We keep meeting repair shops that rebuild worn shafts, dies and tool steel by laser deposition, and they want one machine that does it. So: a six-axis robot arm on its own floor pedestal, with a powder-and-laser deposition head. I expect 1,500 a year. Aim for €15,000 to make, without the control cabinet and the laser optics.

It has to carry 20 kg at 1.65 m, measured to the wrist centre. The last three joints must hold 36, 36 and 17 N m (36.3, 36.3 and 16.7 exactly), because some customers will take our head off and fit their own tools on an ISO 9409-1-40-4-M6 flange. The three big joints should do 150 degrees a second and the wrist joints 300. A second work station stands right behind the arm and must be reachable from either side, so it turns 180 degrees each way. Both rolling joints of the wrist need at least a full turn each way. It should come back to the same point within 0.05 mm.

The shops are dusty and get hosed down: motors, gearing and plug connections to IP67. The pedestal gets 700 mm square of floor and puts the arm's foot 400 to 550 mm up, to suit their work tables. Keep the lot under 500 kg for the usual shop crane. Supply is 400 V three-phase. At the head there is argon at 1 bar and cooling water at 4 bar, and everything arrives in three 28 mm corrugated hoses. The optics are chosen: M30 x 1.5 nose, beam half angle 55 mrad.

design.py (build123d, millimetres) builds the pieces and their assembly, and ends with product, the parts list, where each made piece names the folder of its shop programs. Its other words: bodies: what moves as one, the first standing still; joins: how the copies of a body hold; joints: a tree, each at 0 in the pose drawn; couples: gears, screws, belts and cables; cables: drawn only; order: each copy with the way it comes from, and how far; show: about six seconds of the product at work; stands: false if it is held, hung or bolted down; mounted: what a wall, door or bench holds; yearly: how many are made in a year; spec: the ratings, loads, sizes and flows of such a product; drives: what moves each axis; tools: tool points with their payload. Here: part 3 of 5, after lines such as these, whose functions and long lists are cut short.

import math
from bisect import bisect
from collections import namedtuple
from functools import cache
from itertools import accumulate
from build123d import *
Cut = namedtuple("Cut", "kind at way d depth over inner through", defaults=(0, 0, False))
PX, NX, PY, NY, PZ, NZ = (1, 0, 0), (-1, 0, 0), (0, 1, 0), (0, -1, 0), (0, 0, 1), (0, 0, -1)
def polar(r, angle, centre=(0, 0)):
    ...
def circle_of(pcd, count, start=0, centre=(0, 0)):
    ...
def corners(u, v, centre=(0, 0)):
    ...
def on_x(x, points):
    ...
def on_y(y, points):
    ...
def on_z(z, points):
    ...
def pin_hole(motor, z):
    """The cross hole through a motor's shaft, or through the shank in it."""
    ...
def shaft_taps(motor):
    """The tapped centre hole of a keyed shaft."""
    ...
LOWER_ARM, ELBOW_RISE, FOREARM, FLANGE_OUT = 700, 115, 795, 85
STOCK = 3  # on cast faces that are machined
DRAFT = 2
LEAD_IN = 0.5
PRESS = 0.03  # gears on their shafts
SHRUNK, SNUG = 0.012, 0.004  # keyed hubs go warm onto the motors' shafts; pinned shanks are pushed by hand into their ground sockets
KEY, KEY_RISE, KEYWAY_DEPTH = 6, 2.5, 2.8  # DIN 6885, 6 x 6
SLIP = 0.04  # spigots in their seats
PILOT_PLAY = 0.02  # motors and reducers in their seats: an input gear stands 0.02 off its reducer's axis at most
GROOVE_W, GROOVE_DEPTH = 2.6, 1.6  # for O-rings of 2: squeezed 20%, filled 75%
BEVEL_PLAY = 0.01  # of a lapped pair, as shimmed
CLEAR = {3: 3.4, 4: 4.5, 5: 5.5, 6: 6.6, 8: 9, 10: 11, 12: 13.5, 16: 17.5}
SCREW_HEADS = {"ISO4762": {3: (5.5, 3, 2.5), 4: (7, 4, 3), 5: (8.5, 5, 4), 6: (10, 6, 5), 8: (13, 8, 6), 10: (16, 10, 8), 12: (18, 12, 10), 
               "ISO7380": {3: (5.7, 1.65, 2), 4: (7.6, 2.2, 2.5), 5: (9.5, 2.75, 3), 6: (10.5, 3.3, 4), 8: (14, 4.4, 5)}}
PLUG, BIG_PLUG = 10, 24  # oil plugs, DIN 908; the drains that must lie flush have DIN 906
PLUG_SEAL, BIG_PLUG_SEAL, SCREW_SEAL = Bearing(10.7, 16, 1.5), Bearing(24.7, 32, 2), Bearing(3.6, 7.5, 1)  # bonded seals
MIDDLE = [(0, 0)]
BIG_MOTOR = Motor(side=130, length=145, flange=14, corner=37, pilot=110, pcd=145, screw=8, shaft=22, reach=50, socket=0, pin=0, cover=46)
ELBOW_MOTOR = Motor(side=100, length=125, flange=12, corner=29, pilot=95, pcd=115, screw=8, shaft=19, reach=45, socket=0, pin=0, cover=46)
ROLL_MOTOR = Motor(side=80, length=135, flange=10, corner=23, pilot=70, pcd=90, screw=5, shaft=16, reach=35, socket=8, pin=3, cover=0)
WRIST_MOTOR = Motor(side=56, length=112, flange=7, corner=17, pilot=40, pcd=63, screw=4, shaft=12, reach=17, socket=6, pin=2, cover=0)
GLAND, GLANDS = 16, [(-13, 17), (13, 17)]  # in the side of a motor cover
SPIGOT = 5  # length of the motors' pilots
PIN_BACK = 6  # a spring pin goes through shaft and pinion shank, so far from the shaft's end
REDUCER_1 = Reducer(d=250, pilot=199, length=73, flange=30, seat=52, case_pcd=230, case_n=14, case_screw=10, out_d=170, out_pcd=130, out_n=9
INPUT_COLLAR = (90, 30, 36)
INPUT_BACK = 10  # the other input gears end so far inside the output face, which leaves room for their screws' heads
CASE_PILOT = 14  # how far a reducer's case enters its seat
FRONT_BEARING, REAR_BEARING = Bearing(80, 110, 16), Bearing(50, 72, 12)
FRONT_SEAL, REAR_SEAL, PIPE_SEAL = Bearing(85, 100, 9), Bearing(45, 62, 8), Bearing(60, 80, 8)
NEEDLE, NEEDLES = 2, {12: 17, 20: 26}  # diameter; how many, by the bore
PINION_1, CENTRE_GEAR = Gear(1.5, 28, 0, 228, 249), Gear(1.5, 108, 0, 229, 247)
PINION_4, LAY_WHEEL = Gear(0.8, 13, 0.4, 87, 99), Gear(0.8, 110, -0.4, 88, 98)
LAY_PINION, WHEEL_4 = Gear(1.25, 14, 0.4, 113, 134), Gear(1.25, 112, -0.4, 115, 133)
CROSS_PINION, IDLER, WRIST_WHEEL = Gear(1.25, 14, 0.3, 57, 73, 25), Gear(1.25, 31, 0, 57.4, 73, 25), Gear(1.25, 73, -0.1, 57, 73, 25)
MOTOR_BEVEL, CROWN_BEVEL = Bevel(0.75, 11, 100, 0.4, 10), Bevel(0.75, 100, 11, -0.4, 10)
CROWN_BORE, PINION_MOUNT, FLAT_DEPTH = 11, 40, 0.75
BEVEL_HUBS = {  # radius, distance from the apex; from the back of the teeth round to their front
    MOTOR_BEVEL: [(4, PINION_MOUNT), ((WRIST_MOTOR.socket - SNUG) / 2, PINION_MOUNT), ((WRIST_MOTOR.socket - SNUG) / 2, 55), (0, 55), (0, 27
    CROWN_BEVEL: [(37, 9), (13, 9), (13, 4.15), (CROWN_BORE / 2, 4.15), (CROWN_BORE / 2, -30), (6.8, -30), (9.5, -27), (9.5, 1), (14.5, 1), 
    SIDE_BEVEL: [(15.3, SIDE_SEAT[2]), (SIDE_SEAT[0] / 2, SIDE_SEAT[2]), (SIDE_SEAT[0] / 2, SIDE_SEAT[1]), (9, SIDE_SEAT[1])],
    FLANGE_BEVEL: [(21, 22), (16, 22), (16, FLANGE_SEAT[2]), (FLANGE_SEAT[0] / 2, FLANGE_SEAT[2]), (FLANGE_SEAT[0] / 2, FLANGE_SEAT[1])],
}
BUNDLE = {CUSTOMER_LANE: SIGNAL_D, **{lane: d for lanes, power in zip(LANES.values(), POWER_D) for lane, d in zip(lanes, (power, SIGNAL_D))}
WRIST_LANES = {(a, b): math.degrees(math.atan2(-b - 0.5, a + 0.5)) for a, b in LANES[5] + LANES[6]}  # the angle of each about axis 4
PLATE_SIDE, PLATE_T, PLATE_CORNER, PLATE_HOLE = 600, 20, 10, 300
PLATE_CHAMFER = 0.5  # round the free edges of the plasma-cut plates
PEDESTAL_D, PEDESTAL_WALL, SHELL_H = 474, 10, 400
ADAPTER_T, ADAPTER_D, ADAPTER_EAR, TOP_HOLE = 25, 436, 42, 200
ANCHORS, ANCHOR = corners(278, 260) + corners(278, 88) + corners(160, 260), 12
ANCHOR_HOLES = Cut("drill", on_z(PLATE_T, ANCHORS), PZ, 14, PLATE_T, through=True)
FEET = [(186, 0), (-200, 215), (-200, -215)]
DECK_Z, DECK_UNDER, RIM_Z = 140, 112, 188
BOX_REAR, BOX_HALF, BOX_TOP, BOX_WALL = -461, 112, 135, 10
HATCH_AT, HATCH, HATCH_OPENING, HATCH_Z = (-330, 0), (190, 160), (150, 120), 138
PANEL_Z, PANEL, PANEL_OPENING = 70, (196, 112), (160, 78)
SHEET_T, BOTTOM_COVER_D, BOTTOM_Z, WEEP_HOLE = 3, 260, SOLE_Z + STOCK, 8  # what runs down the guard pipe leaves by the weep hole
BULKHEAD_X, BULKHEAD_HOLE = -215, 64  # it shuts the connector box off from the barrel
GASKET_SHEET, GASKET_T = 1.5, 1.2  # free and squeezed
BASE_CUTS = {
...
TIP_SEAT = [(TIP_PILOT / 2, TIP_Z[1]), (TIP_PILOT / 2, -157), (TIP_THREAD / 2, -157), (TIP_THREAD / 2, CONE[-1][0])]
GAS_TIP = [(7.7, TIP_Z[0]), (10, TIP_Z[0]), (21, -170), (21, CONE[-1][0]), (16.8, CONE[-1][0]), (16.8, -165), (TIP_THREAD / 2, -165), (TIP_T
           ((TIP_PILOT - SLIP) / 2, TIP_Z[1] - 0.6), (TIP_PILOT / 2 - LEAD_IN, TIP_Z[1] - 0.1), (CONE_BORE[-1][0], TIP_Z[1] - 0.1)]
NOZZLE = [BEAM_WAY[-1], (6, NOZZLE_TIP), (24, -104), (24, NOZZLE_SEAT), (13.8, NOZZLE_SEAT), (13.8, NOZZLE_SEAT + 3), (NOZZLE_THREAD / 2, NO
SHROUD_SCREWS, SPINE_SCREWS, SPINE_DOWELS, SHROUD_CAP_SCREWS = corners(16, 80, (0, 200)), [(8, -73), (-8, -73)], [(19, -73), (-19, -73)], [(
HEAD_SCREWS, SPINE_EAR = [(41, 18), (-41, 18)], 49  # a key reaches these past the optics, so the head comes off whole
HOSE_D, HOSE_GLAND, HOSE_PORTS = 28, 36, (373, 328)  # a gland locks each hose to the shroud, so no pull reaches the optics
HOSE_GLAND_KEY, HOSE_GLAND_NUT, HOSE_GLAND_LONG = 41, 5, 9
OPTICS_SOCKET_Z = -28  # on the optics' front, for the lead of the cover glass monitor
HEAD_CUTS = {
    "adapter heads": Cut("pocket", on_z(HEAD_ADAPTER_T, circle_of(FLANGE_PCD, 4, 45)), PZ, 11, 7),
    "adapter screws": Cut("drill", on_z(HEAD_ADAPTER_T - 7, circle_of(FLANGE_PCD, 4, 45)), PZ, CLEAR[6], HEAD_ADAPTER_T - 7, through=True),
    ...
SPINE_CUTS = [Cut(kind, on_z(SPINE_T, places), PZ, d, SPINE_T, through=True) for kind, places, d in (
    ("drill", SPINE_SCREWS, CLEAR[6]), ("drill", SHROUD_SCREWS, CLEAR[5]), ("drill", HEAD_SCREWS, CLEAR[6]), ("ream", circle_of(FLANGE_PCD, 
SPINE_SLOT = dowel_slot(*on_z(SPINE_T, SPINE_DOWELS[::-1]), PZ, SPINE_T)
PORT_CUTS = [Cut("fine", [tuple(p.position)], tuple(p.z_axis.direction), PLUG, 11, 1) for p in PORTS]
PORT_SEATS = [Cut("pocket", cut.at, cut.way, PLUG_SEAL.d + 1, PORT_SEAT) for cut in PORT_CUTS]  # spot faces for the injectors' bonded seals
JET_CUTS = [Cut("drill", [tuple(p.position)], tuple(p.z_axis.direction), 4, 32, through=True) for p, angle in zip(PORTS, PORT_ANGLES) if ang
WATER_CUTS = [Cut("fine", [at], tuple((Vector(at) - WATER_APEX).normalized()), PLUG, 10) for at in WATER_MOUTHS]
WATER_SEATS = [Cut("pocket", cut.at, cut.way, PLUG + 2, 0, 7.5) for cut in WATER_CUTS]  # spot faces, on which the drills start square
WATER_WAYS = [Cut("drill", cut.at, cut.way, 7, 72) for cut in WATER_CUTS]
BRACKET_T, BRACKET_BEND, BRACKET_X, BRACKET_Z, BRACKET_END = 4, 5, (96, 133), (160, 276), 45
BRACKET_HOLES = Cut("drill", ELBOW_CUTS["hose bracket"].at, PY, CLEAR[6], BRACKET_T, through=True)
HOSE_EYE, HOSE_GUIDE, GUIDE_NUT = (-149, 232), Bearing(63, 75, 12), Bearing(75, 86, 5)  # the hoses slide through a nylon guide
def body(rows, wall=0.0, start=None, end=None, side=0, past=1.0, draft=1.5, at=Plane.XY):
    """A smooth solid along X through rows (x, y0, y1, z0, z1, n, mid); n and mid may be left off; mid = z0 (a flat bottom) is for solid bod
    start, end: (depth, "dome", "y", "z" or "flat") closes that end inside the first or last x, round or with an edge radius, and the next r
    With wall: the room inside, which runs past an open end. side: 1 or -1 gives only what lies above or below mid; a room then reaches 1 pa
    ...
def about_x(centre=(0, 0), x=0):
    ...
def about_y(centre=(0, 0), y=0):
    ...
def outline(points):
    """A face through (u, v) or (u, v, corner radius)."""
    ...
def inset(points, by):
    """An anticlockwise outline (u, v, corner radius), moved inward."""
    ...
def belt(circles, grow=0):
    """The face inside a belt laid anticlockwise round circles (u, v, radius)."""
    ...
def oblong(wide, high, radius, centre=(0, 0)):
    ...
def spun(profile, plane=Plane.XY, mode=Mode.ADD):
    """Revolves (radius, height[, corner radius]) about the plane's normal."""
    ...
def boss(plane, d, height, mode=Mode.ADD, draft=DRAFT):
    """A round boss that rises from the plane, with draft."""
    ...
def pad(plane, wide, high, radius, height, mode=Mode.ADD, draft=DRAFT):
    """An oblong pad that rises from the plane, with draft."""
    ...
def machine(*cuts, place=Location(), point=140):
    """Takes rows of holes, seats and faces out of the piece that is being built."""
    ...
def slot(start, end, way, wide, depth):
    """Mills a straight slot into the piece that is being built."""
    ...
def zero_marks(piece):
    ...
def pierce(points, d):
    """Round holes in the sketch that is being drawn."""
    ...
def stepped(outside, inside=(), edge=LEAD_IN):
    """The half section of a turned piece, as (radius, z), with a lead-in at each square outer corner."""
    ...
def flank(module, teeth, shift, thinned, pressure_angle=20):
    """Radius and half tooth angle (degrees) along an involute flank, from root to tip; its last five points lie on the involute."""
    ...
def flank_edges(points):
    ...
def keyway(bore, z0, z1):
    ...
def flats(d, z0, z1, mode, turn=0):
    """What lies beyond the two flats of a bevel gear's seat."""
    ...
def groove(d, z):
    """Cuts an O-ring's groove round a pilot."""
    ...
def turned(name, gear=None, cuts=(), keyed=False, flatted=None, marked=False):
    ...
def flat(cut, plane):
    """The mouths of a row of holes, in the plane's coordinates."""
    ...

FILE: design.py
@cache
def elbow_skin():
    with BuildPart() as skin:
        extrude(about_x(x=WALL_X + 1) * belt(CHAMBER, GEARBOX_RIM + 1.5), NOSE_X + STOCK - WALL_X - 1, dir=PX, taper=1)
        with Locations((BULGE_X, RIGHT_Y + 1, ELBOW_RISE)):  # room for the lower arm to swing past
            Box(60, 60, 200, align=(Align.MAX, Align.MAX, Align.CENTER), mode=Mode.SUBTRACT)
        extrude(about_x(x=WALL_X) * outline(WALL), WALL_T, dir=PX)
        spun(ELBOW_DRUM, about_y())
        loft([about_x((10, 10), WALL_X + 2) * oblong(140, 120, 40), about_x((10, 66), NOSE_X - 4) * oblong(84, 50, 22)], ruled=True)  # the throat under the gearbox
        pad(about_x(MOTOR_4_AT, WALL_X + 2), ROLL_MOTOR.side + 6, ROLL_MOTOR.side + 6, 10, MOTOR_4_X - STOCK - WALL_X - 2)
        x, y, z = ELBOW_CUTS["tie"].at[0]
        pad(about_x((y, z - 9), -36), 22, 42, 5, x + 36)
        for (y, centre, long, high), root in ((LEFT_PAD, 60), (RIGHT_PAD, -40)):
            pad(about_y(centre, root), long, high, 12, y - root, draft=0)
        extrude(Plane.XZ.offset(40) * outline([(*p, 2) for p in STOP_3_HORN]), -STOP_3_Y - 40, dir=NY)
        for z in (NOTCH_HALF + 4.5, -NOTCH_HALF - 4.5):
            loft([about_x((HORN_END - 2 - GUSSET[0] / 2, z), WALL_X + 1) * oblong(*GUSSET, 2), about_x((HORN_END - 7, z), GUSSET_TIP) * oblong(6, 4, 1.5)], ruled=True)
        boss(about_x(WALL_BOSS, WALL_X + WALL_T), 16, WALL_BOSS_H)
        pad(about_x(STAR_BOSS, WALL_X + WALL_T), 16, 30, 4, WALL_BOSS_H)
        for lean in (30, -30):
            pad(Plane(about_x(STAR_BOSS, WALL_X + WALL_T).location * Rot(0, 0, lean)), 7, 54, 3, WALL_BOSS_H - 2)
    return skin.part


@cache
def elbow_room():
    with BuildPart() as room:
        extrude(about_x(x=CHAMBER_FLOOR) * belt(CHAMBER), NOSE_X - CHAMBER_FLOOR + 10, dir=PX)
        for at, d in ((ROLL_AT, REAR_BEARING.d + 20), (LAY_AT, LAY_BUSH.d + 16), (MOTOR_4_AT, 44), (ELBOW_CUTS["top cover screws"].at[1][1:], 18)):
            boss(about_x(at, CHAMBER_FLOOR), d, CHAMBER_X - CHAMBER_FLOOR, Mode.SUBTRACT)
        for at, d, front in BACKINGS:
            boss(about_x(at, CHAMBER_FLOOR), d, front - CHAMBER_FLOOR, Mode.SUBTRACT)
        spun(ELBOW_ROOM, about_y())
        boss(about_x(ROLL_AT, WALL_X - 5), 50, 40, draft=0)
    return room.part


def make_elbow_housing():
    with BuildPart() as housing:
        add(elbow_skin())
        add(elbow_room(), mode=Mode.SUBTRACT)
        split(bisect_by=about_x(x=NOSE_X), keep=Keep.BOTTOM)
        pad(about_y(y=MOTOR_3_Y), *MOTOR_3_FACE, STOCK, Mode.SUBTRACT, 0)
        machine(*ELBOW_CUTS.values())
        zero_marks("elbow housing")
    return housing.part


@cache
def nose_skin():
    with BuildPart() as skin:
        extrude(about_x(x=NOSE_X - STOCK) * belt(CHAMBER, GEARBOX_RIM), NOSE_FLANGE + STOCK, dir=PX, taper=DRAFT)
        fillet(skin.faces().sort_by(Axis.X)[-1].edges(), 2)
        spun(NOSE_CONE, about_x(ROLL_AT))
        for centre, radius, end in (AIR_BOSS, MARK_BOSS):
            spun([(0, NOSE_X + 10), (radius + 3, NOSE_X + 10), (radius, end, 3), (0, end)], about_x(centre))
        spun([(0, NOSE_X + 10), (32, NOSE_X + 10), (28, NOSE_X + NOSE_FLANGE + 10, 8), (0, NOSE_X + NOSE_FLANGE + 10)], about_x(LAY_AT))
        pad(about_x((SOCKET_AT[1], SOCKET_AT[2] + 8), NOSE_X + 10), *SOCKET_RIB[:2], 5, SOCKET_RIB[2] - NOSE_X - 10, draft=1)
    return skin.part


def make_nose():
    with BuildPart() as nose:
        add(nose_skin())
        spun(NOSE_ROOM, about_x(ROLL_AT), Mode.SUBTRACT)
        split(bisect_by=about_x(x=NOSE_X), keep=Keep.TOP)
        spun([(0, NOSE_BORES[0][1]), *[(d / 2, x) for d, *ends in NOSE_BORES for x in ends], (0, NOSE_BORES[-1][2])], about_x(ROLL_AT), Mode.SUBTRACT)
        with Locations((SOCKET_AT[0] - SOCKET_BOX[0] / 2 - 2, *SOCKET_AT[1:])):  # the flat for the customer socket
            Box(60, SOCKET_RIB[0] + 2, 10, align=(Align.MIN, Align.CENTER, Align.MAX), mode=Mode.SUBTRACT)
        machine(*NOSE_CUTS.values())
        slot(*NOSE_SLOT)
        zero_marks("nose")
    return nose.part


@cache
def forearm_skin():
    with BuildPart() as skin:
        spun(FOREARM_BLANK, about_x())
        add(body(FLARE, draft=DRAFT))
    return skin.part


@cache
def forearm_room():
    with BuildPart() as room:
        spun(FOREARM_ROOM, about_x())
        add(body(FLARE_ROOM))
    return room.part

def make_forearm():
    journals = stepped(JOURNALS)[:-4]
    with BuildPart() as forearm:
        add(forearm_skin())
        add(forearm_room(), mode=Mode.SUBTRACT)
        spun([(0, 50), (0, JOURNALS[0][1]), *journals, (journals[-1][0], JOURNALS[-1][2]), (60, JOURNALS[-1][2]), (60, 50)], about_x(), Mode.SUBTRACT)
        split(bisect_by=about_x(x=FOREARM_END), keep=Keep.BOTTOM)
        machine(*FOREARM_CUTS.values())
        zero_marks("forearm")
    return forearm.part


CHEEKS = (Rot(-90, 0, 0), Rot(90, 0, 0))  # the left one drives axis 5, the right one axis 6


@cache
def wrist_skin():
    with BuildPart() as skin:
        pad(about_x(x=JOINT_X - STOCK), *WRIST_SECTION, CHEEK_R + 5 - JOINT_X, draft=1)
        extrude(Plane.XZ * belt([(0, 0, CHEEK_R), (JOINT_X, 0, CHEEK_R + 20)]), WRIST_SECTION[0], both=True, mode=Mode.INTERSECT)
    return skin.part


def wrist_room():
    with BuildPart() as room:
        root = WEB + [(x, -z, *r) for x, z, *r in WEB[-2::-1]]
        extrude(Plane.XZ * outline(root + [(70, -70), (70, 70)]), FORK_HALF, both=True)
        pad(about_x(x=JOINT_X - STOCK), MOTOR_POCKET[0] - 4, MOTOR_POCKET[1] - 4, 8, WRIST_MOTOR_X - JOINT_X)
        pad(about_x(x=JOINT_X), *WEB_POCKET, draft=0)
        for cheek in CHEEKS:
            for cut in (CHEEK_CUTS[row] for row in ("wheel room", "sector room", "crown room")):
                boss(Plane(cheek * Pos(cut.at[0])).offset(STOCK - cut.depth), cut.d - 2 * STOCK, 45, draft=0)
    return room.part


def make_wrist_housing():
    with BuildPart() as housing:
        add(wrist_skin())
        add(wrist_room(), mode=Mode.SUBTRACT)
        split(bisect_by=about_x(x=JOINT_X), keep=Keep.TOP)
        pad(about_x(x=JOINT_X), *MOTOR_POCKET, WRIST_MOTOR_X - JOINT_X, Mode.SUBTRACT, 0)
        for cheek in CHEEKS:
            with Locations(cheek * Pos(COVER_X, 0, COVER_Z)):  # the cover's face
                Box(200, 140, 10, align=(Align.MIN, Align.CENTER, Align.MIN), mode=Mode.SUBTRACT)
            machine(*CHEEK_CUTS.values(), place=cheek)
            with BuildSketch(Plane(cheek).offset(SECTOR_Z)):  # the track that the sector plate swings in
                with BuildLine():
                    track = CenterArc(CROSS_AT, SECTOR_R - SECTOR_TRACK / 2, TRACK_ANGLE, 360 - 2 * TRACK_ANGLE)
                SlotArc(track, SECTOR_TRACK)
            extrude(amount=GEAR_FLOOR - SECTOR_Z, mode=Mode.SUBTRACT)
        machine(*WRIST_CUTS.values())
        slot(*WRIST_SLOT)
        zero_marks("wrist housing")
    return housing.part


@cache
def cover_form(wall=0):
    """The rear cover's outside or, with a wall, its room."""
    rims = []
    for k, (x, size) in enumerate(COVER_ROWS):
        rim = outline([(COVER_CENTRE[0] + (y - COVER_CENTRE[0]) * size, COVER_CENTRE[1] + (z - COVER_CENTRE[1]) * size, r * size) for y, z, r in inset(COVER_OUTLINE, wall / size)]).outer_wire()
        rims.append(about_x(x=x + wall * (1 if k == 0 else (k / (len(COVER_ROWS) - 1)) ** 3)) * rim)
    with BuildPart() as form:
        add(Solid.make_loft(rims))
        fillet(form.faces().sort_by(Axis.X)[0].edges(), COVER_FILLET + COVER_WALL - wall)
    return form.part


def cover_skin():
    blank = disc(3 * HORN_END)
    with BuildPart() as skin:
        extrude(about_x(x=WALL_X) * blank, COVER_WALL, dir=NX)
        add(cover_form())
        fillet(skin.faces().filter_by(Axis.X).sort_by(Axis.X)[1].inner_wires()[0].edges(), COVER_FILLET)
        extrude(about_x(x=WALL_X) * (blank - outline(WALL[:3] + WALL[7:])), COVER_WALL + COVER_FILLET, dir=NX, mode=Mode.SUBTRACT)  # the flange follows the housing's wall
    return skin.part


def cover_openings():
    with BuildPart() as openings:
        for centre, wide, high, end in COVER_SLOTS:
            pad(about_x(centre, WALL_X + 1), wide + 6, high + 6, 12, end - WALL_X - 1, draft=SHUT_OFF)
        for at in ELBOW_CUTS["cover screws"].at + ELBOW_CUTS["top cover screws"].at:
            boss(about_x(at[1:], WALL_X + 1), CLEAR[5], -COVER_WALL - 1, draft=0)
    return openings.part


def make_rear_cover():
    with BuildPart() as cover:
        add(cover_skin())
        add(cover_form(COVER_WALL), mode=Mode.SUBTRACT)
        add(cover_openings(), mode=Mode.SUBTRACT)
    return cover.part


def cover_screws(motor):
    return corners(motor.side / 2 - 6, motor.side / 2 - motor.corner - 6)


def motor_cover_cuts(motor):
    """A motor cover stands on its rim."""
    wall = motor.side / 2 + 1
    return {"screws": Cut("drill", on_z(0, cover_screws(motor)), NZ, CLEAR[5], motor.cover, through=True),
            "gland seats": Cut("pocket", on_y(wall, GLANDS), PY, 24, 2),
            "glands": Cut("fine", on_y(wall - 2, GLANDS), PY, GLAND, 7, through=True)}


def motor_cover_skin(motor):
    side = motor.side + 2
    with BuildPart() as skin:
        pad(Plane.XY.offset(-STOCK), side, side, 12, motor.cover + STOCK)
        fillet(skin.faces().sort_by(Axis.Z)[-1].edges(), 1)
    return skin.part


def motor_end(motor):
    """The outline of a motor's bevelled rear end."""
    half, short = motor.side / 2, motor.side / 2 - motor.corner
    return [(x, y, 15) for x, y in sorted(corners(half, short) + corners(short, half), key=lambda p: math.atan2(p[1], p[0]))]


def motor_cover_room(motor):
    with BuildPart() as room:
        extrude(Plane.XY.offset(-STOCK) * outline(inset(motor_end(motor), 5)), motor.cover + STOCK - 5, dir=PZ, taper=DRAFT)
        fillet(room.faces().sort_by(Axis.Z)[-1].edges(), 3)
        for at in cover_screws(motor):
            boss(Plane((*at, motor.cover - 4)), 14, 4 - motor.cover - STOCK, Mode.SUBTRACT)
    return room.part


def motor_cover(motor):
    with BuildPart() as cover:
        add(motor_cover_skin(motor))
        add(motor_cover_room(motor), mode=Mode.SUBTRACT)
        split(bisect_by=Plane.XY, keep=Keep.TOP)
        machine(*motor_cover_cuts(motor).values())
    return cover.part


def make_motor_cover():
    return motor_cover(BIG_MOTOR)


def make_elbow_motor_cover():
    return motor_cover(ELBOW_MOTOR)


# ---- Plates and gaskets, each lying on z = 0
def plate(shape, thickness, *holes, window=None, cuts=(), slots=(), chamfered=()):
    with BuildPart() as piece:
        with BuildSketch():
            add(shape)
            for points, d in holes:
                pierce(points, d)
            if window:
                add(window, mode=Mode.SUBTRACT)
        extrude(amount=thickness)
        for way in chamfered:
            chamfer(piece.faces().sort_by(Axis((0, 0, 0), way))[-1].outer_wire().edges(), PLATE_CHAMFER)
        machine(*cuts)
        for sizes in slots:
            slot(*sizes)
    return piece.part


def disc(d):
    return Face(Wire.make_circle(d / 2))


def hexagon(flat):
    return circle_of(2 * flat / math.cos(math.radians(30)), 6, 30)


def make_floor_plate():
    return plate(oblong(PLATE_SIDE, PLATE_SIDE, PLATE_CORNER), PLATE_T, (MIDDLE, PLATE_HOLE), cuts=[ANCHOR_HOLES], chamfered=[PZ])


def make_pedestal_shell():
    with BuildPart() as shell:
        with BuildSketch():
            Circle(PEDESTAL_D / 2)
            Circle(PEDESTAL_D / 2 - PEDESTAL_WALL, mode=Mode.SUBTRACT)
        extrude(amount=SHELL_H)
    return shell.part


def make_pedestal_top():
    return plate(disc(PEDESTAL_D), PLATE_T, (MIDDLE, TOP_HOLE), chamfered=[PZ])


def adapter_outline():
    return belt([(0, 0, ADAPTER_D / 2), (*FEET[1], ADAPTER_EAR), (*FEET[2], ADAPTER_EAR)])


def make_adapter_plate():
    return plate(adapter_outline(), ADAPTER_T, (MIDDLE, TOP_HOLE), cuts=ADAPTER_CUTS.values(), chamfered=[PZ, NZ])


PANEL_PLANE = Plane((BOX_REAR, 0, PANEL_Z), x_dir=NY, z_dir=NX)
HATCH_PLANE = Plane((*HATCH_AT, HATCH_Z))
BOTTOM_PLANE = Plane((0, 0, BOTTOM_Z), x_dir=PX, z_dir=NZ)
PANEL_SCREWS, HATCH_SCREWS, BOTTOM_SCREWS = flat(BASE_CUTS["panel"], PANEL_PLANE), flat(BASE_CUTS["hatch"], HATCH_PLANE), flat(BASE_CUTS["bottom cover"], BOTTOM_PLANE)
GUARDED = slice(1, 4)  # the connector plate's screws that hold the button guard too
BOARD_POSTS = [(BOARD_AT[0] + x, y) for x, y in BOARD_HOLES]
BATTERY_SCREWS = [(BATTERY_AT[0] + x, y) for x, y in BATTERY_HOLES]


def socket_screws(socket):
    return corners(socket[1] / 2, socket[1] / 2, socket[0])


def make_connector_plate():
    return plate(oblong(*PANEL, 12), SHEET_T, (PANEL_SCREWS, CLEAR[5]), (BUTTONS, BUTTON_HOLE), *[([at], d + 0.5) for at, d in SOCKETS], *[(socket_screws(s), CLEAR[3]) for s in SOCKETS])


def make_connector_gasket():
    return plate(oblong(*PANEL, 12), GASKET_SHEET, (PANEL_SCREWS, CLEAR[5]), window=oblong(*PANEL_OPENING, 12))


def make_hatch():
    return plate(oblong(*HATCH, 10), SHEET_T, (HATCH_SCREWS, CLEAR[5]), (BOARD_POSTS + BATTERY_SCREWS, CLEAR[3]))


def make_hatch_gasket():
    return plate(oblong(*HATCH, 10), GASKET_SHEET, (HATCH_SCREWS, CLEAR[5]), window=oblong(*HATCH_OPENING, 10))


def make_stop_plate():
    top, toe = STOP_PLATE_ENDS
    with BuildPart() as stop:
        with BuildSketch(Plane.XZ):
            add(outline([(top, 0), (toe - STOP_PLATE_T * math.tan(math.radians(STOP_PLATE_MITRE)), 0), (toe, STOP_PLATE_T), (top, STOP_PLATE_T)]))
        extrude(amount=STOP_PLATE_W / 2, both=True)
        machine(*STOP_PLATE_CUTS.values())
    return stop.part


def make_button_guard():
    return plate(oblong(*BUTTON_GUARD, 6, BUTTON_GUARD_AT), BUTTON_GUARD_T, (BUTTONS, BUTTON_WELL), (PANEL_SCREWS[GUARDED], 6))


def make_bottom_cover():
    return plate(disc(BOTTOM_COVER_D), SHEET_T, (BOTTOM_SCREWS, CLEAR[5]), (MIDDLE, WEEP_HOLE))


def make_pipe_gasket():
    return plate(disc(TURNED["guard pipe"][0][0][0]), GASKET_SHEET, (PIPE_HOLES.at, CLEAR[5]), (MIDDLE, PIPE_SEAL.bore + 1))


def motor_gasket(motor):
    return plate(outline(motor_end(motor)), GASKET_SHEET, (cover_screws(motor), CLEAR[5]), window=outline(inset(motor_end(motor), 13)))


def make_motor_gasket():
    return motor_gasket(BIG_MOTOR)


def make_elbow_motor_gasket():
    return motor_gasket(ELBOW_MOTOR)


def cable_bush(hole, radius, cables):
    """Each cable (angle, lane) is laid in from the side through a slit, with its plugs on. The hole in the wall shuts the slits and squeezes the bush on the cables."""
    r, low, high = hole / 2, -BUSH_LIP, BOX_WALL + 4
    with BuildPart() as bush:
        spun([(0, low), (r + 5, low), (r + 4.8, 0), (r + 2, 0), (r + 1.7, BOX_WALL), (r - 0.5, high), (0, high)])
        for angle, lane in cables:
            boss(Plane((*polar(radius, angle), high)), BUNDLE[lane] + 0.5, low - high, Mode.SUBTRACT, 0.8)
            pad(Plane((*polar(radius + 9, angle), low), x_dir=(*polar(1, angle), 0)), 18, BUSH_SLIT, 0, high - low, Mode.SUBTRACT, 0)
    return bush.part


def make_harness_bush():
    return cable_bush(BULKHEAD_HOLE, BUSH_R, [(angle, lane) for lane, angle in BUSH_ANGLES.items()])


def make_wrist_bush():
    return cable_bush(PARTITION_HOLE, WRIST_BUSH_R, [(-angle, lane) for lane, angle in WRIST_LANES.items()])


def make_measurement_board():
    return plate(oblong(*BOARD, 2), BOARD_T, (BOARD_HOLES, 3.2))


def wrist_cover_outline():
    return belt([(0, 0, WRIST_COVER_R), (COVER_X + 5, WRIST_COVER_R - 4, 4), (COVER_X + 5, 4 - WRIST_COVER_R, 4)])


def make_wrist_cover():
    return plate(wrist_cover_outline(), WRIST_COVER_T, cuts=[WRIST_COVER_HOLES, WRIST_PLUG])


def make_wrist_gasket():
    return plate(wrist_cover_outline(), WRIST_GASKET_SHEET, (WRIST_COVER_SCREWS, CLEAR[4]), window=belt([(0, 0, 42), (*CROSS_AT, 42)]))


def sector_outline(rim=SECTOR_R - SLIP / 2):
    """Its ground rim fits the track in the cheek. A pin spanner swings it about the pinion to set the idler's mesh with the wheel; its screws then clamp it."""
    with BuildSketch() as sketch:
        with BuildLine():
            CenterArc(CROSS_AT, rim, SECTOR_ANGLE, 360 - 2 * SECTOR_ANGLE)
            Polyline(polar(rim, -SECTOR_ANGLE, CROSS_AT), polar(20, 0, CROSS_AT), polar(rim, SECTOR_ANGLE, CROSS_AT))
        make_face()
    return sketch.face()


def make_sector_plate():
    return plate(sector_outline(), SECTOR_T, cuts=SECTOR_CUTS.values())


def make_spine():
    """It lies flat: x across, y up the head."""
    half, ear = SPINE_W / 2, HEAD_SCREWS[0][1]
    side = [(half, MANIFOLD_Z[0] + 1), (half, ear - 9), (SPINE_EAR, ear - 9), (SPINE_EAR, ear + 14), (half, ear + 37), (half, SPINE_TOP)]
    return plate(outline([(u, v, 4) for u, v in side] + [(-u, v, 4) for u, v in side[::-1]]), SPINE_T, cuts=SPINE_CUTS, slots=[SPINE_SLOT])


def make_shroud_cap():
    return plate(outline([(*p, 2) for p in hexagon(SHROUD_FLAT)]), SHEET_T, (MIDDLE, HOSE_GLAND + 0.5), (SHROUD_CAP_SCREWS, CLEAR[4]))


def make_hose_bracket():
    (x0, x1), (z0, z1), y, t = BRACKET_X, BRACKET_Z, RIGHT_PAD[0], BRACKET_T
    root = y - BRACKET_BEND - t - 6
    with BuildPart() as bracket:
        extrude(Pos(0, 0, z0) * outline([(x1, y), (x0, y, BRACKET_BEND + t), (x0, root), (x0 + t, root), (x0 + t, y - t, BRACKET_BEND), (x1, y - t)]), z1 - z0, dir=PZ)
        extrude(about_x(x=x0) * belt([(root, z0 + 5, 5), (root, z1 - 5, 5), (*HOSE_EYE, BRACKET_END)]), t, dir=PX)
        machine(BRACKET_HOLES, Cut("drill", on_x(x0, [HOSE_EYE]), NX, HOSE_GUIDE.d + 0.6, t, through=True))
    return bracket.part


def make_cable_guard():
    (x0, x1), (y0, y1), (z0, z1), t = GUARD_X, GUARD_Y, GUARD_Z, GUARD_T
    with BuildPart() as guard:
        extrude(Plane.XZ.offset(-y0) * outline([(x1, z0), (x0, z0, BRACKET_BEND + t), (x0, z1), (x0 + t, z1), (x0 + t, z0 + t, BRACKET_BEND), (x1, z0 + t)]), y1 - y0, dir=PY)
        machine(Cut("drill", FRAME_CUTS["guard screws"].at, NZ, CLEAR[5], t, through=True))
    return guard.part


def make_damper():
    with BuildPart() as damper:
        pad(Plane.XY, *DAMPER[:2], 4, DAMPER[2], draft=3)
        fillet(damper.faces().sort_by(Axis.Z)[-1].edges(), 1.5)
        spun([(0, 0), (DAMPER_SLEEVE.d / 2 - 0.2, 0), (DAMPER_SLEEVE.d / 2 - 0.2, DAMPER_FLOOR), (6.5, DAMPER_FLOOR), (7, DAMPER[2]), (0, DAMPER[2])], mode=Mode.SUBTRACT)
    return damper.part


# ---- Turned pieces and gears
def make_guide_sleeve():
    return turned("guide sleeve")


def make_guard_pipe():
    return turned("guard pipe", cuts=[PIPE_HOLES])


def make_stop_pin():
    return turned("stop pin", cuts=[STOP_PIN_HOLE])


def make_pinion_1():
    return turned("pinion 1", PINION_1, keyed=True)


def make_centre_gear():
    return turned("centre gear", CENTRE_GEAR)


def make_pinion_4():
    return turned("pinion 4", PINION_4, [PINION_4_HOLE])


def make_lay_wheel():
    return turned("lay wheel", LAY_WHEEL)


def make_lay_shaft():
    return turned("lay shaft", LAY_PINION)


def make_lay_bush():
    """Its bore is eccentric. A pin spanner turns both until their marks stand at the angle that sets the mesh of wheel 4; the screw through its floor then clamps it."""
    return turned("lay bush", cuts=LAY_BUSH_CUTS.values())


def make_wheel_4():
    return turned("wheel 4", WHEEL_4)


def make_spacer():
    return turned("spacer")


def make_preload_ring():
    return turned("preload ring")


def make_bearing_sleeve():
    """Its flange takes the crown wheel's thrust."""
    return turned("bearing sleeve")


def make_idler_stud():
    return turned("idler stud", cuts=[STUD_THREAD])


def make_cross_shaft():
    return turned("cross shaft", CROSS_PINION)


def make_idler():
    return turned("idler", IDLER)


def make_eccentric_pin():
    """A pin spanner turns it on its stud to set the idler's mesh with the pinion; its screw then clamps it."""
    return turned("eccentric pin", cuts=ECCENTRIC_CUTS.values())


def make_wheel_5():
    return turned("wheel 5", WRIST_WHEEL, [WHEEL_5_HOLES, WHEEL_5_PIN_HOLES])


def make_wheel_6():
    return turned("wheel 6", WRIST_WHEEL, WHEEL_6_CUTS.values())


def make_trunnion():
    d, z0, z1 = TRUNNION_HEAD
    with BuildPart() as trunnion:
        spun(stepped(*TURNED["trunnion"]))
        with BuildSketch(Plane.XY.offset(z0)):
            Circle(d)
            add(outline(hexagon(TRUNNION_KEY / 2)), mode=Mode.SUBTRACT)
        extrude(amount=z1 - z0, mode=Mode.SUBTRACT)
        machine(TRUNNION_OIL_HOLE)
    return trunnion.part


def make_bevel_shaft():
    return turned("bevel shaft", cuts=BEVEL_SHAFT_CUTS.values(), flatted=0)


def make_bearing_cap():
    return turned("bearing cap", cuts=[CAP_HOLES], marked=True)


def make_tool_flange():
    return turned("tool flange", cuts=FLANGE_CUTS.values(), flatted=2, marked=True)


def make_head_adapter():
    return turned("head adapter", cuts=[HEAD_CUTS[row] for row in ("adapter heads", "adapter screws", "adapter dowel", "head screws")])


def tilt_profile():
    profile = stepped([(TILT_BULGE, TILT_BACK, TILT_CONE[0]), (TILT_D, TILT_CONE[1], TILT_FRONT)], TILT_BORES)
    return [(TILT_BULGE / 2, TILT_BACK, TILT_ROUND)] + profile[2:]


def make_tilt_body():
    with BuildPart() as tilt:
        spun(tilt_profile(), about_x())
        Box(2 * TILT_FRONT + 2, 2 * TILT_FLAT, TILT_BULGE + 2, mode=Mode.INTERSECT)
        boss(about_y(y=-TILT_THREAD[2]), TILT_THREAD[0], TILT_THREAD[2] - TILT_THREAD[1], Mode.SUBTRACT, 0)
        machine(*TILT_CUTS.values())
        zero_marks("tilt body")
    return tilt.part


# ---- Deposition head
def shroud_section():
    room = hexagon(SHROUD_FLAT - SHROUD_WALL)
    back = SHROUD_BACK - SHROUD_FLAT
    return hexagon(SHROUD_FLAT), [(max(x, back), y + math.copysign(max(back - x, 0) * math.tan(math.radians(30)), y)) for x, y in room]


def make_shroud():
    outside, room = shroud_section()
    with BuildPart() as shroud:
        with BuildSketch(Plane.XY.offset(SHROUD_Z[0])):
            add(outline(outside))
            add(outline(room), mode=Mode.SUBTRACT)
        extrude(amount=SHROUD_Z[1] - SHROUD_Z[0])
        machine(HEAD_CUTS["shroud screws"], HEAD_CUTS["shroud cap"], HEAD_CUTS["hose ports"])
    return shroud.part


def make_manifold():
    with BuildPart() as manifold:
        spun(MANIFOLD)
        split(bisect_by=about_x(x=-SHROUD_FLAT), keep=Keep.TOP)
        machine(HEAD_CUTS["spine screws"], HEAD_CUTS["spine dowels"], HEAD_CUTS["cone heads"], HEAD_CUTS["cone holes"], *PORT_SEATS, *PORT_CUTS, *JET_CUTS, *WATER_SEATS, *WATER_CUTS)
        machine(*WATER_WAYS, point=118)
    return manifold.part


def cone_skin():
    with BuildPart() as skin:
        rows = [(CONE[0][0] + STOCK, CONE[0][1] + 1), CONE[1], (CONE[2][0] - STOCK, CONE[2][1] - 2)]
        loft([Pos(0, 0, z) * outline(circle_of(2 * radius, 6, 30)) for z, radius in rows])
    return skin.part

def cone_room():
    with BuildPart() as room:
        spun(CONE_ROOM)
    return room.part


def make_gas_cone():
    with BuildPart() as cone:
        add(cone_skin())
        add(cone_room(), mode=Mode.SUBTRACT)
        split(bisect_by=Plane.XY.offset(MANIFOLD_Z[0]), keep=Keep.BOTTOM)
        split(bisect_by=Plane.XY.offset(CONE[-1][0]), keep=Keep.TOP)
        spun([(0, CONE[0][0]), *CONE_BORE, *TIP_SEAT, (0, CONE[-1][0])], mode=Mode.SUBTRACT)
        machine(HEAD_CUTS["cone screws"])
    return cone.part


def make_gas_tip():
    """It wears, and is changed by hand."""
    with BuildPart() as tip:
        spun(GAS_TIP)
    return tip.part


def make_nozzle():
    with BuildPart() as nozzle:
        spun(NOZZLE)
    return nozzle.part


# ---- Bought units. A motor's flange lies on z = 0 and its shaft points up; a reducer's output lies on z = 0.
def ring(outside, inside=(), edge=0.3):
    with BuildPart() as piece:
        spun(stepped(outside, inside, edge))
    return piece.part


def motor_plugs(motor):
    """Where the power cable and the resolver cable plug in."""
    if motor.cover:
        return [(-x, 8, -motor.length - GASKET_T - z) for x, z in GLANDS]
    return [(x, motor.side / 4, -motor.length - 6) for x in (8, -8)]


def make_motor_stator(motor):
    side, length = motor.side, motor.length
    with BuildPart() as stator:
        pad(Plane.XY, side, side, side / 12, -motor.flange, draft=0)
        with BuildSketch() as section:
            Rectangle(side, side)
            chamfer(section.vertices(), motor.corner)
        extrude(amount=-length)
        with PolarLocations(side / 2, 4), Locations((0, 0, -0.45 * length)):  # the sunk panel of each side
            Box(3, side - 2 * motor.corner - 10, 0.5 * length, mode=Mode.SUBTRACT)
        spun([(0, 0), ((motor.pilot - PILOT_PLAY) / 2, 0), ((motor.pilot - PILOT_PLAY) / 2, SPIGOT - 0.6), (motor.pilot / 2 - 0.4, SPIGOT), (0, SPIGOT)])
        if motor != ROLL_MOTOR:
            groove(motor.pilot, SPIGOT / 2)
        for x, y, z in motor_plugs(motor):
            pad(Plane((x, 0 if motor.cover else y, -length)), 12, 16 if motor.cover else 12, 2, z + length - 8 * bool(motor.cover), draft=0)
        rooms = [(0.25 * side, -0.95, -0.82), (0.36 * side, -0.82, -0.62), (0.25 * side + 0.5, -0.62, -0.12)]  # resolver, brake, rotor
        spun([(0, -0.95 * length), *[(r, k * length) for r, *ends in rooms for k in ends], (motor.shaft / 2 + 0.04, -0.12 * length), (motor.shaft / 2 + 0.04, SPIGOT), (0, SPIGOT)], mode=Mode.SUBTRACT)
        machine(Cut("drill", on_z(0, circle_of(motor.pcd, 4, 45)), PZ, CLEAR[motor.screw], motor.flange, through=True), *motor_taps(motor))
    return stator.part


def motor_taps(motor):
    return [Cut("tap", on_z(-motor.length, cover_screws(motor)), NZ, 5, 11)] * bool(motor.cover)


def make_motor_rotor(motor):
    length, shaft = motor.length, motor.shaft + (0 if motor.socket else SHRUNK)
    steps = [(motor.shaft, -0.94, -0.655), (0.6 * motor.side, -0.655, -0.635), (motor.shaft, -0.635, -0.6), (0.5 * motor.side, -0.6, -0.13)]  # with brake disc and magnets
    with BuildPart() as rotor:
        spun(stepped([(d, a * length, b * length) for d, a, b in steps] + [(shaft, -0.13 * length, motor.reach)], [(motor.socket, motor.reach - 21, motor.reach)] * bool(motor.socket), 0.3))
        if motor.socket:
            machine(pin_hole(motor, motor.reach - PIN_BACK))
        else:
            with BuildSketch(about_x((0, motor.reach - 14))):
                SlotOverall(25, KEY - 0.02, rotation=90)
            extrude(amount=motor.shaft / 2 + KEY_RISE)
            machine(*shaft_taps(motor))
    return rotor.part


def make_motor_brake(motor):
    ends = -0.82 * motor.length, -0.657 * motor.length
    return ring([(0.72 * motor.side, *ends)], [(motor.shaft + 3, *ends)])


def make_motor_resolver(motor):
    ends = -0.95 * motor.length, -0.85 * motor.length
    return ring([(0.5 * motor.side, *ends)], [(motor.shaft + 0.6, *ends)])


def pilot_ring(pilot):
    """The bore of the O-ring on a pilot."""
    return pilot - 3.5


def face_ring(reducer):
    """The bore of the O-ring in a reducer's output face, inside its screws."""
    return reducer.bore + 18


def make_o_ring(bore):
    with BuildPart() as seal:
        Torus(bore / 2 + 1, 1)
    return seal.part


def reducer_taps(reducer):
    return [Cut("tap", on_z(0, circle_of(reducer.out_pcd, reducer.out_n)), NZ, reducer.out_screw, 2 * reducer.out_screw)]


def make_reducer_case(reducer):
    """Ring of pins, with the outer races of the main bearings and the lip seal."""
    body_d, end = reducer.case_pcd - 2.2 * reducer.case_screw, reducer.seat + CASE_PILOT
    with BuildPart() as case:
        spun(stepped([(body_d, 7, reducer.flange), (reducer.d, reducer.flange, reducer.seat), (reducer.pilot - PILOT_PLAY, reducer.seat, end)],
                     [(reducer.out_d + 0.06, 7, reducer.flange), (reducer.out_d - 10, reducer.flange, reducer.seat), (reducer.out_d + 0.06, reducer.seat, end)]))
        groove(reducer.pilot, reducer.seat + CASE_PILOT / 2)
        machine(Cut("drill", on_z(reducer.seat, circle_of(reducer.case_pcd, reducer.case_n)), PZ, CLEAR[reducer.case_screw], reducer.seat - reducer.flange, through=True))
    return case.part


def make_reducer_carrier(reducer):
    """Output flange, crankshafts, lobed discs and hold flange."""
    d, z0, z1 = INPUT_COLLAR
    with BuildPart() as carrier:
        spun(stepped([(reducer.out_d - SLIP, 0, reducer.flange - 0.05), (reducer.out_d - 10.2, reducer.flange - 0.05, reducer.seat + 0.05), (reducer.out_d - SLIP, reducer.seat + 0.05, reducer.length)], [(reducer.bore, 0, reducer.length)]))
        if reducer == REDUCER_1:
            boss(Plane.XY.offset(z0 - 0.05), d + 0.1, z1 - z0 + 0.1, Mode.SUBTRACT, 0)
        spun(corners(GROOVE_W / 2, GROOVE_DEPTH, (face_ring(reducer) / 2 + 1, 0)), mode=Mode.SUBTRACT)
        machine(*reducer_taps(reducer))
    return carrier.part


def make_reducer_1_input():
    gear_from, gear_to = CENTRE_GEAR.z0 - DECK_Z, CENTRE_GEAR.z1 - DECK_Z
    return ring([INPUT_COLLAR, (REDUCER_1.bore - 0.1, INPUT_COLLAR[2], REDUCER_1.length + 0.1), (92, REDUCER_1.length + 0.1, gear_from), (TURNED["centre gear"][1][0][0] + 2 * PRESS, gear_from, gear_to)], [(PIPE_SEAL.bore + 4, 30, gear_to)])


def make_reducer_input(reducer, motor, face):
    """The input gear, as it sits on the motor's shaft; face: from the motor's flange to the output."""
    with BuildPart() as gear:
        spun(stepped([(reducer.bore - 0.1, 12, face - INPUT_BACK)], [(CLEAR[shaft_taps(motor)[0].d], 12, face - INPUT_BACK)]))
        boss(Plane.XY, motor.shaft, motor.reach, Mode.SUBTRACT, 0)
        keyway(motor.shaft, 0, motor.reach)
    return gear.part


def race(bearing):
    return bearing.bore + 0.32 * (bearing.d - bearing.bore)


def make_inner_ring(bearing):
    return ring([(race(bearing), 0, bearing.width)], [(bearing.bore, 0, bearing.width)])


def make_outer_ring(bearing):
    return ring([(bearing.d, 0, bearing.width)], [(race(bearing) + 0.4, 0, bearing.width)])


def make_thrust_rings(bearing, way):
    """The outer and the inner ring of an angular contact bearing."""
    bore, d, width = bearing
    first, second = (race(bearing), race(bearing) + 3)[::-way]
    outer, inner = (width / 2 + side * way * 0.02 for side in (1, -1))
    return ring([(d, 0, width)], [(first + 0.4, 0, outer), (second + 0.4, outer, width)]), ring([(first, 0, inner), (second, inner, width)], [(bore, 0, width)])


def make_needle_cup(bearing):
    (bore, d, width), lip = bearing, bearing.bore + 0.8
    return ring([(d, 0, width)], [(lip, 0, 1), (bore + 2 * NEEDLE, 1, width - 1), (lip, width - 1, width)])


def make_needles(bearing):
    middle, room = (bearing.bore + NEEDLE) / 2, bearing.width - 2
    with BuildPart() as needles, Locations((0, 0, bearing.width / 2)):
        Cylinder(middle + 0.5, room - 0.2)  # the cage
        Cylinder(middle - 0.4, room, mode=Mode.SUBTRACT)
        with PolarLocations(middle, NEEDLES[bearing.bore]):
            Cylinder(NEEDLE / 2 - 0.01, room - 1.4)
    return needles.part


def make_preload_spring():
    """Its inner edge presses on the rear bearing's inner ring, which slides on the forearm."""
    bore, d, high = PRELOAD_SPRING
    with BuildPart() as spring:
        spun([(bore / 2, 0), (bore / 2 + 0.6, 0), (d / 2, high - PRELOAD_SHEET), (d / 2, high), (d / 2 - 0.6, high), (bore / 2, PRELOAD_SHEET)])
    return spring.part


def make_shaft_seal(seal):
    lip = [(0.9, 0), (1, 0.1), (1, 1), (0.72, 1), (0.72, 0.28), (0.4, 0.28), (0.4, 0.95), (0.25, 0.95), (0, 0.75), (0, 0.68), (0.2, 0.28), (0.2, 0)]
    with BuildPart() as piece:
        spun([((seal.bore + a * (seal.d - seal.bore)) / 2, b * seal.width) for a, b in lip])
    return piece.part


def make_locknut(nut):
    with BuildPart() as piece:
        spun(stepped([(nut.d - 7, 0, 1), (nut.d, 1, nut.width)], [(nut.bore, 0, nut.width)]))
        with PolarLocations(nut.d / 2, 4):
            Box(4, 5, 3 * nut.width, mode=Mode.SUBTRACT)
    return piece.part


def make_bevel(gear, seat=None, flats_at=0):
    """Its apex lies at the origin and its back up z; a tooth points along x."""
    cone = math.atan2(gear.teeth, gear.mate)
    reach = gear.module * gear.teeth / 2 / math.sin(cone)
    side = flank(gear.module, gear.teeth / math.cos(cone), gear.shift, BEVEL_PLAY / 2)
    heel = lambda u, v: Vector(u * math.cos(cone), v, reach / math.cos(cone) - u * math.sin(cone))
    rising, falling = ([heel(*polar(r, way * a)) for r, a in [(side[0][0] - 0.3, side[0][1])] + side[-5:]] for way in (-1, 1))
    toe, root = 1 - gear.face / reach, heel(side[0][0], 0)
    rim = Wire([*flank_edges(rising), Edge.make_line(rising[-1], falling[-1]), *flank_edges(falling)[::-1], Edge.make_line(falling[0], rising[0])])
    tooth = Solid.make_loft([rim, scale(rim, toe, about=(0, 0, 0)).wire()], ruled=True)
    with BuildPart() as piece:
        spun([(root.X * k, root.Z * k) for k in (toe - 0.01, 1.01)] + BEVEL_HUBS[gear])
        with PolarLocations(0, gear.teeth):
            add(tooth)
        if seat:
            flats(*seat, Mode.ADD, flats_at)
        if gear == MOTOR_BEVEL:
            machine(pin_hole(WRIST_MOTOR, PINION_MOUNT + PIN_BACK))
    return piece.part


def hex_socket(z, across, depth):
    extrude(Pos(0, 0, z) * outline(hexagon(across / 2)), depth, dir=NZ, mode=Mode.SUBTRACT)


def nut(z, across, height):
    extrude(Pos(0, 0, z) * outline(hexagon(across / 2)), height, dir=PZ)


@cache
def make_screw(standard, d, length):
    head, high, key = SCREW_HEADS[standard][d]
    crown = [(head / 2, 0.9 * high), (head / 2 - 0.1 * high, high)] if standard == "ISO4762" else [(head / 2, 0.15 * high), (0.45 * head, 0.45 * high), (0.33 * head, 0.85 * high), (0.22 * head, high)]
    with BuildPart() as screw:
        spun([(0, -length), (d / 2 - 0.5, -length), (d / 2, 0.5 - length), (d / 2, 0), (head / 2, 0), *crown, (0, high)])
        hex_socket(high, key, 0.55 * high)
    return screw.part


def make_washer(bore, d, thickness):
    return ring([(d, 0, thickness)], [(bore, 0, thickness)], 0.1)


def make_dowel(d, length):
    return ring([(d, 0, length)], edge=0.6)


def make_spring_pin(d, length):
    with BuildPart() as pin:
        spun(stepped([(d, -length, 0)], [(0.6 * d, -length, 0)]))
        Box(0.12 * d, d, length, align=(Align.CENTER, Align.MAX, Align.MAX), mode=Mode.SUBTRACT)
    return pin.part


def make_oil_plug(d, length, head, high, key):
    with BuildPart() as plug:
        spun(stepped([(d, -length, 0), (head, 0, high)]))
        hex_socket(high, key, 5)
    return plug.part


def make_taper_plug():
    with BuildPart() as plug:
        spun(stepped([(PLUG, -8, 0)]))
        hex_socket(0, 5, 4)
    return plug.part


def make_pipe_liner():
    bore, d, head = PIPE_LINER
    with BuildPart() as liner:
        spun([(bore / 2, -20), (PIPE_BORE / 2 - LEAD_IN, -20), (PIPE_BORE / 2 + 0.1, -18), (PIPE_BORE / 2 + 0.1, 0), (d / 2, 0), (d / 2, head, 1.5), (bore / 2, head, 5)])
    return liner.part


def make_anchor():
    """What stands above the floor."""
    with BuildPart() as anchor:
        spun(stepped([(ANCHOR, -PLATE_T, 0), (24, 0, 2.5), (ANCHOR, 2.5, 20)]))
        nut(2.5, 18, 10.8)
    return anchor.part


def make_gland():
    with BuildPart() as gland:
        spun([(0, -6), (GLAND / 2, -6), (GLAND / 2, 0), (8.5, 0), (8.5, 18, 3), (0, 18)])
        nut(0, 19, 4)
        nut(7, 19, 7)
        Cylinder(4.8, 50, mode=Mode.SUBTRACT)
    return gland.part


def socket_taps(d):
    return [Cut("tap", on_z(0, corners(d / 2, d / 2)), PZ, 3, 4, through=True)]


def make_panel_socket(d):
    """A keyed round socket whose square flange lies behind the plate, on z = 0."""
    with BuildPart() as socket:
        pad(Plane.XY, d + 8, d + 8, 3, -4, draft=0)
        spun(stepped([(d - 2, -20, 0), (d, 0, 22)], [(d - 5, 10, 22)]))
        with Locations((0, d / 2 - 3, 16)):
            Box(3, 3, 12)
        machine(*socket_taps(d))
    return socket.part


def make_standoff():
    with BuildPart() as piece:
        nut(0, 5.5, STANDOFF)
        Cylinder(1.5, 3 * STANDOFF, mode=Mode.SUBTRACT)
    return piece.part


BATTERY_TAPS = [Cut("tap", on_z(0, BATTERY_HOLES), NZ, 3, 5, through=True)]


def make_battery():
    with BuildPart() as battery:
        pad(Plane.XY, *BATTERY[:2], 8, BATTERY[2], draft=0)
        pad(Plane.XY, 14, 2 * BATTERY_HOLES[0][1] + 12, 4, 5, draft=0)
        machine(*BATTERY_TAPS)
    return battery.part


def make_customer_socket():
    """It hangs from z = 0 up its own z."""
    with BuildPart() as socket:
        pad(Plane.XY, *SOCKET_BOX[:2], 5, SOCKET_BOX[2], draft=0)
        fillet(socket.faces().sort_by(Axis.Z)[-1].edges(), 3)
        spun(stepped([(26, 0, 4)]), about_x((0, SOCKET_BOX[2] / 2), SOCKET_BOX[0] / 2))
        machine(Cut("drill", [(-14, 0, 0), (14, 0, 0)], NZ, CLEAR[4], 30, through=True), Cut("pocket", on_z(SOCKET_BOX[2], [(-14, 0), (14, 0)]), PZ, 8, 5))
    return socket.part


def make_lamp():
    with BuildPart() as lamp:
        spun([(0, -10), (PLUG / 2, -10), (PLUG / 2, 0), (7, 0), (7, 12), (9, 12), (9, 22, 4), (0, 22)])
        nut(0, 15, 4)
    return lamp.part


def make_hose_guide():
    bore, d, long = HOSE_GUIDE
    with BuildPart() as guide:
        spun([(bore / 2, -long, 4.5), (d / 2, -long), (d / 2, 0), (GUIDE_NUT.d / 2, 0), (GUIDE_NUT.d / 2, 8, 1), (bore / 2, 8, 10)])
    return guide.part


def make_hose_gland():
    with BuildPart() as gland:
        spun(stepped([(HOSE_GLAND, -HOSE_GLAND_LONG, HOSE_GLAND_NUT)]))
        nut(0, HOSE_GLAND_KEY, HOSE_GLAND_NUT)
        Cylinder(HOSE_D / 2 + 0.1, 3 * HOSE_GLAND_LONG, mode=Mode.SUBTRACT)
    return gland.part


def make_hose_gland_nut():
    return plate(outline(hexagon(HOSE_GLAND_KEY / 2)), HOSE_GLAND_NUT, (MIDDLE, HOSE_GLAND))


def make_forearm_grommet():
    bore = 2 * FOREARM_ROOM[1][0]
    return ring([(bore + 8, -3, 0), (bore + 0.6, 0, 10)], [(bore - 5, -3, 10)], 1)


def make_injector():
    """Push-in lance for a powder or water tube of 6; its collar is screwed down on a bonded seal."""
    seat = PLUG_SEAL.width - PORT_SEAT
    with BuildPart() as injector:
        spun(stepped([(PLUG, -9, seat), (PLUG_SEAL.d, seat, 2.5), (8, 2.5, 38), (16, 38, 62), (11, 62, 68)]))
        nut(2.5, 13, 5.5)
        Cylinder(2, 200, mode=Mode.SUBTRACT)
    return injector.part


def make_optics():
    """Cover glass, focusing lens, collimator, fibre socket and powder splitter in one water-cooled barrel."""
    with BuildPart() as optics:
        spun(stepped([(NOZZLE_THREAD, -11, 0), (56, 0, 30), (64, 30, 70), (70, 70, 230), (56, 230, 370), (32, 370, 455)], [(22, -11, 20), (0, 20, 440), (20, 440, 455)], 1))
        spun(stepped([(20, 20, 38)], [(14, 34, 38)]), about_x((0, OPTICS_SOCKET_Z - MANIFOLD_Z[1])))
    return optics.part


# ---- Catalogue units
CROSSED_ROLLER_BEARING_D = 30  # bore
CROSSED_ROLLER_BEARING_OD = 55  # outer diameter
CROSSED_ROLLER_BEARING_B = 10  # width
CROSSED_ROLLER_BEARING_PITCH = 42.1  # rollers' circle
CROSSED_ROLLER_BEARING_ROLLER = 3.8  # roller diameter, about
CROSSED_ROLLER_BEARING_SEAM = 55  # diameter at which the split shows


def make_crossed_roller_bearing_outer_ring():
    p, h, c = CROSSED_ROLLER_BEARING_PITCH / 2, CROSSED_ROLLER_BEARING_ROLLER * 0.707, CROSSED_ROLLER_BEARING_B / 2
    with BuildPart() as ring:
        with BuildSketch(Plane.XZ):
            with BuildLine():  # the V is the rollers' track
                Polyline((p + 0.25, 0), (CROSSED_ROLLER_BEARING_OD / 2, 0), (CROSSED_ROLLER_BEARING_OD / 2, CROSSED_ROLLER_BEARING_B), (p + 0.25, CROSSED_ROLLER_BEARING_B), (p + 0.25, c + h), (p + 0.25 + h, c), (p + 0.25, c - h), close=True)
            make_face()
        revolve(axis=Axis.Z)
        chamfer(ring.edges().filter_by(GeomType.CIRCLE).group_by(SortBy.RADIUS)[-1], CROSSED_ROLLER_BEARING_B * 0.05)
        with BuildSketch(Plane.XZ):  # the seam, if this is the split ring
            with Locations((CROSSED_ROLLER_BEARING_SEAM / 2, c)):
                Rectangle(0.8, CROSSED_ROLLER_BEARING_B * 0.04)
        revolve(axis=Axis.Z, mode=Mode.SUBTRACT)
    return ring.part


def make_crossed_roller_bearing_inner_ring():
    p, h, c = CROSSED_ROLLER_BEARING_PITCH / 2, CROSSED_ROLLER_BEARING_ROLLER * 0.707, CROSSED_ROLLER_BEARING_B / 2
    with BuildPart() as ring:
        with BuildSketch(Plane.XZ):
            with BuildLine():
                Polyline((CROSSED_ROLLER_BEARING_D / 2, 0), (p - 0.25, 0), (p - 0.25, c - h), (p, c - h), (p + h, c), (p, c + h), (p - 0.25, c + h), (p - 0.25, CROSSED_ROLLER_BEARING_B), (CROSSED_ROLLER_BEARING_D / 2, CROSSED_ROLLER_BEARING_B), close=True)
            make_face()
        revolve(axis=Axis.Z)
        chamfer(ring.edges().filter_by(GeomType.CIRCLE).group_by(SortBy.RADIUS)[0], CROSSED_ROLLER_BEARING_B * 0.05)
        with BuildSketch(Plane.XZ):  # the seam, if this is the split ring
            with Locations((CROSSED_ROLLER_BEARING_SEAM / 2, c)):
                Rectangle(0.8, CROSSED_ROLLER_BEARING_B * 0.04)
        revolve(axis=Axis.Z, mode=Mode.SUBTRACT)
    return ring.part


PANEL_PUSH_BUTTON_BARREL = 12  # barrel thread, major diameter
PANEL_PUSH_BUTTON_HEAD = 14  # head diameter
PANEL_PUSH_BUTTON_HEAD_H = 1.5  # head height
PANEL_PUSH_BUTTON_BUTTON = 9  # button diameter
PANEL_PUSH_BUTTON_RAISE = 0.3  # how far the button stands above the head
PANEL_PUSH_BUTTON_TRAVEL = 1.5  # button travel
PANEL_PUSH_BUTTON_THREAD_L = 12  # threaded length behind the panel's front
PANEL_PUSH_BUTTON_DEPTH = 18  # depth behind the panel's front, without the tabs
PANEL_PUSH_BUTTON_TABS = [[-2.5, 0], [2.5, 0]]  # tabs' places, x and y
PANEL_PUSH_BUTTON_TAB_L = 5  # tab length
PANEL_PUSH_BUTTON_NUT = 14  # nut across flats
PANEL_PUSH_BUTTON_PANEL = 2  # panel thickness for which the nut is drawn
PANEL_PUSH_BUTTON_RING = []  # diameter of the light ring, on lit sizes


def make_panel_push_button_body():
    with BuildPart() as body:
        with Locations((0, 0, PANEL_PUSH_BUTTON_HEAD_H / 2)):
            Cylinder(PANEL_PUSH_BUTTON_HEAD / 2, PANEL_PUSH_BUTTON_HEAD_H)
        chamfer(body.edges().sort_by(Axis.Z)[-1], 0.8)
        with Locations((0, 0, -PANEL_PUSH_BUTTON_THREAD_L / 2)):
            Cylinder(PANEL_PUSH_BUTTON_BARREL / 2, PANEL_PUSH_BUTTON_THREAD_L)
        with Locations((0, 0, -PANEL_PUSH_BUTTON_DEPTH / 2)):
            Cylinder(PANEL_PUSH_BUTTON_BARREL / 2 - 1, PANEL_PUSH_BUTTON_DEPTH)  # plastic switch block
        with Locations(*[(x, y, -PANEL_PUSH_BUTTON_DEPTH - PANEL_PUSH_BUTTON_TAB_L / 2) for x, y in PANEL_PUSH_BUTTON_TABS]):
            Box(0.5, 2.2 if PANEL_PUSH_BUTTON_BARREL < 14 else 2.8, PANEL_PUSH_BUTTON_TAB_L)
        with Locations(*[Location((x, y, -PANEL_PUSH_BUTTON_DEPTH - PANEL_PUSH_BUTTON_TAB_L + 2), (0, 90, 0)) for x, y in PANEL_PUSH_BUTTON_TABS]):
            Cylinder(0.6, 1, mode=Mode.SUBTRACT)
        for ring in PANEL_PUSH_BUTTON_RING:  # light ring round the button
            with Locations((0, 0, PANEL_PUSH_BUTTON_HEAD_H)):
                Cylinder(ring / 2, 0.5, mode=Mode.SUBTRACT)
        with Locations((0, 0, PANEL_PUSH_BUTTON_HEAD_H - 2.6 - PANEL_PUSH_BUTTON_TRAVEL)):
            Cylinder(PANEL_PUSH_BUTTON_BUTTON / 2 + 0.1, 9, align=(Align.CENTER, Align.CENTER, Align.MIN), mode=Mode.SUBTRACT)
    return body.part


def make_panel_push_button_button():
    with BuildPart() as button:
        with Locations((0, 0, PANEL_PUSH_BUTTON_HEAD_H - 2.5)):
            Cylinder(PANEL_PUSH_BUTTON_BUTTON / 2, 2.5 + PANEL_PUSH_BUTTON_RAISE, align=(Align.CENTER, Align.CENTER, Align.MIN))
        fillet(button.edges().sort_by(Axis.Z)[-1], 0.25)
    return button.part


def make_panel_push_button_nut():
    with BuildPart() as nut:
        with BuildSketch(Plane.XY.offset(-PANEL_PUSH_BUTTON_PANEL)):
            RegularPolygon(PANEL_PUSH_BUTTON_NUT / 2, 6, major_radius=False)
            Circle(PANEL_PUSH_BUTTON_BARREL / 2 + 0.04, mode=Mode.SUBTRACT)
        extrude(amount=-3)
    return nut.part


CABLE_TIE_BUNDLE = 35  # diameter of the bundle that it is drawn round
CABLE_TIE_W = 7.6  # strap width
CABLE_TIE_T = 1.6  # strap thickness
CABLE_TIE_HEAD_L = 11.8  # head length, along the strap
CABLE_TIE_HEAD_W = 12.8  # width over all, across the head or its screw eye
CABLE_TIE_HEAD_H = 7.6  # head height, outward from the bundle
CABLE_TIE_HOLE = 6.4  # screw hole in the eye, 0 without one
CABLE_TIE_EYE_T = 2.2  # thickness of the eye, 0 without one
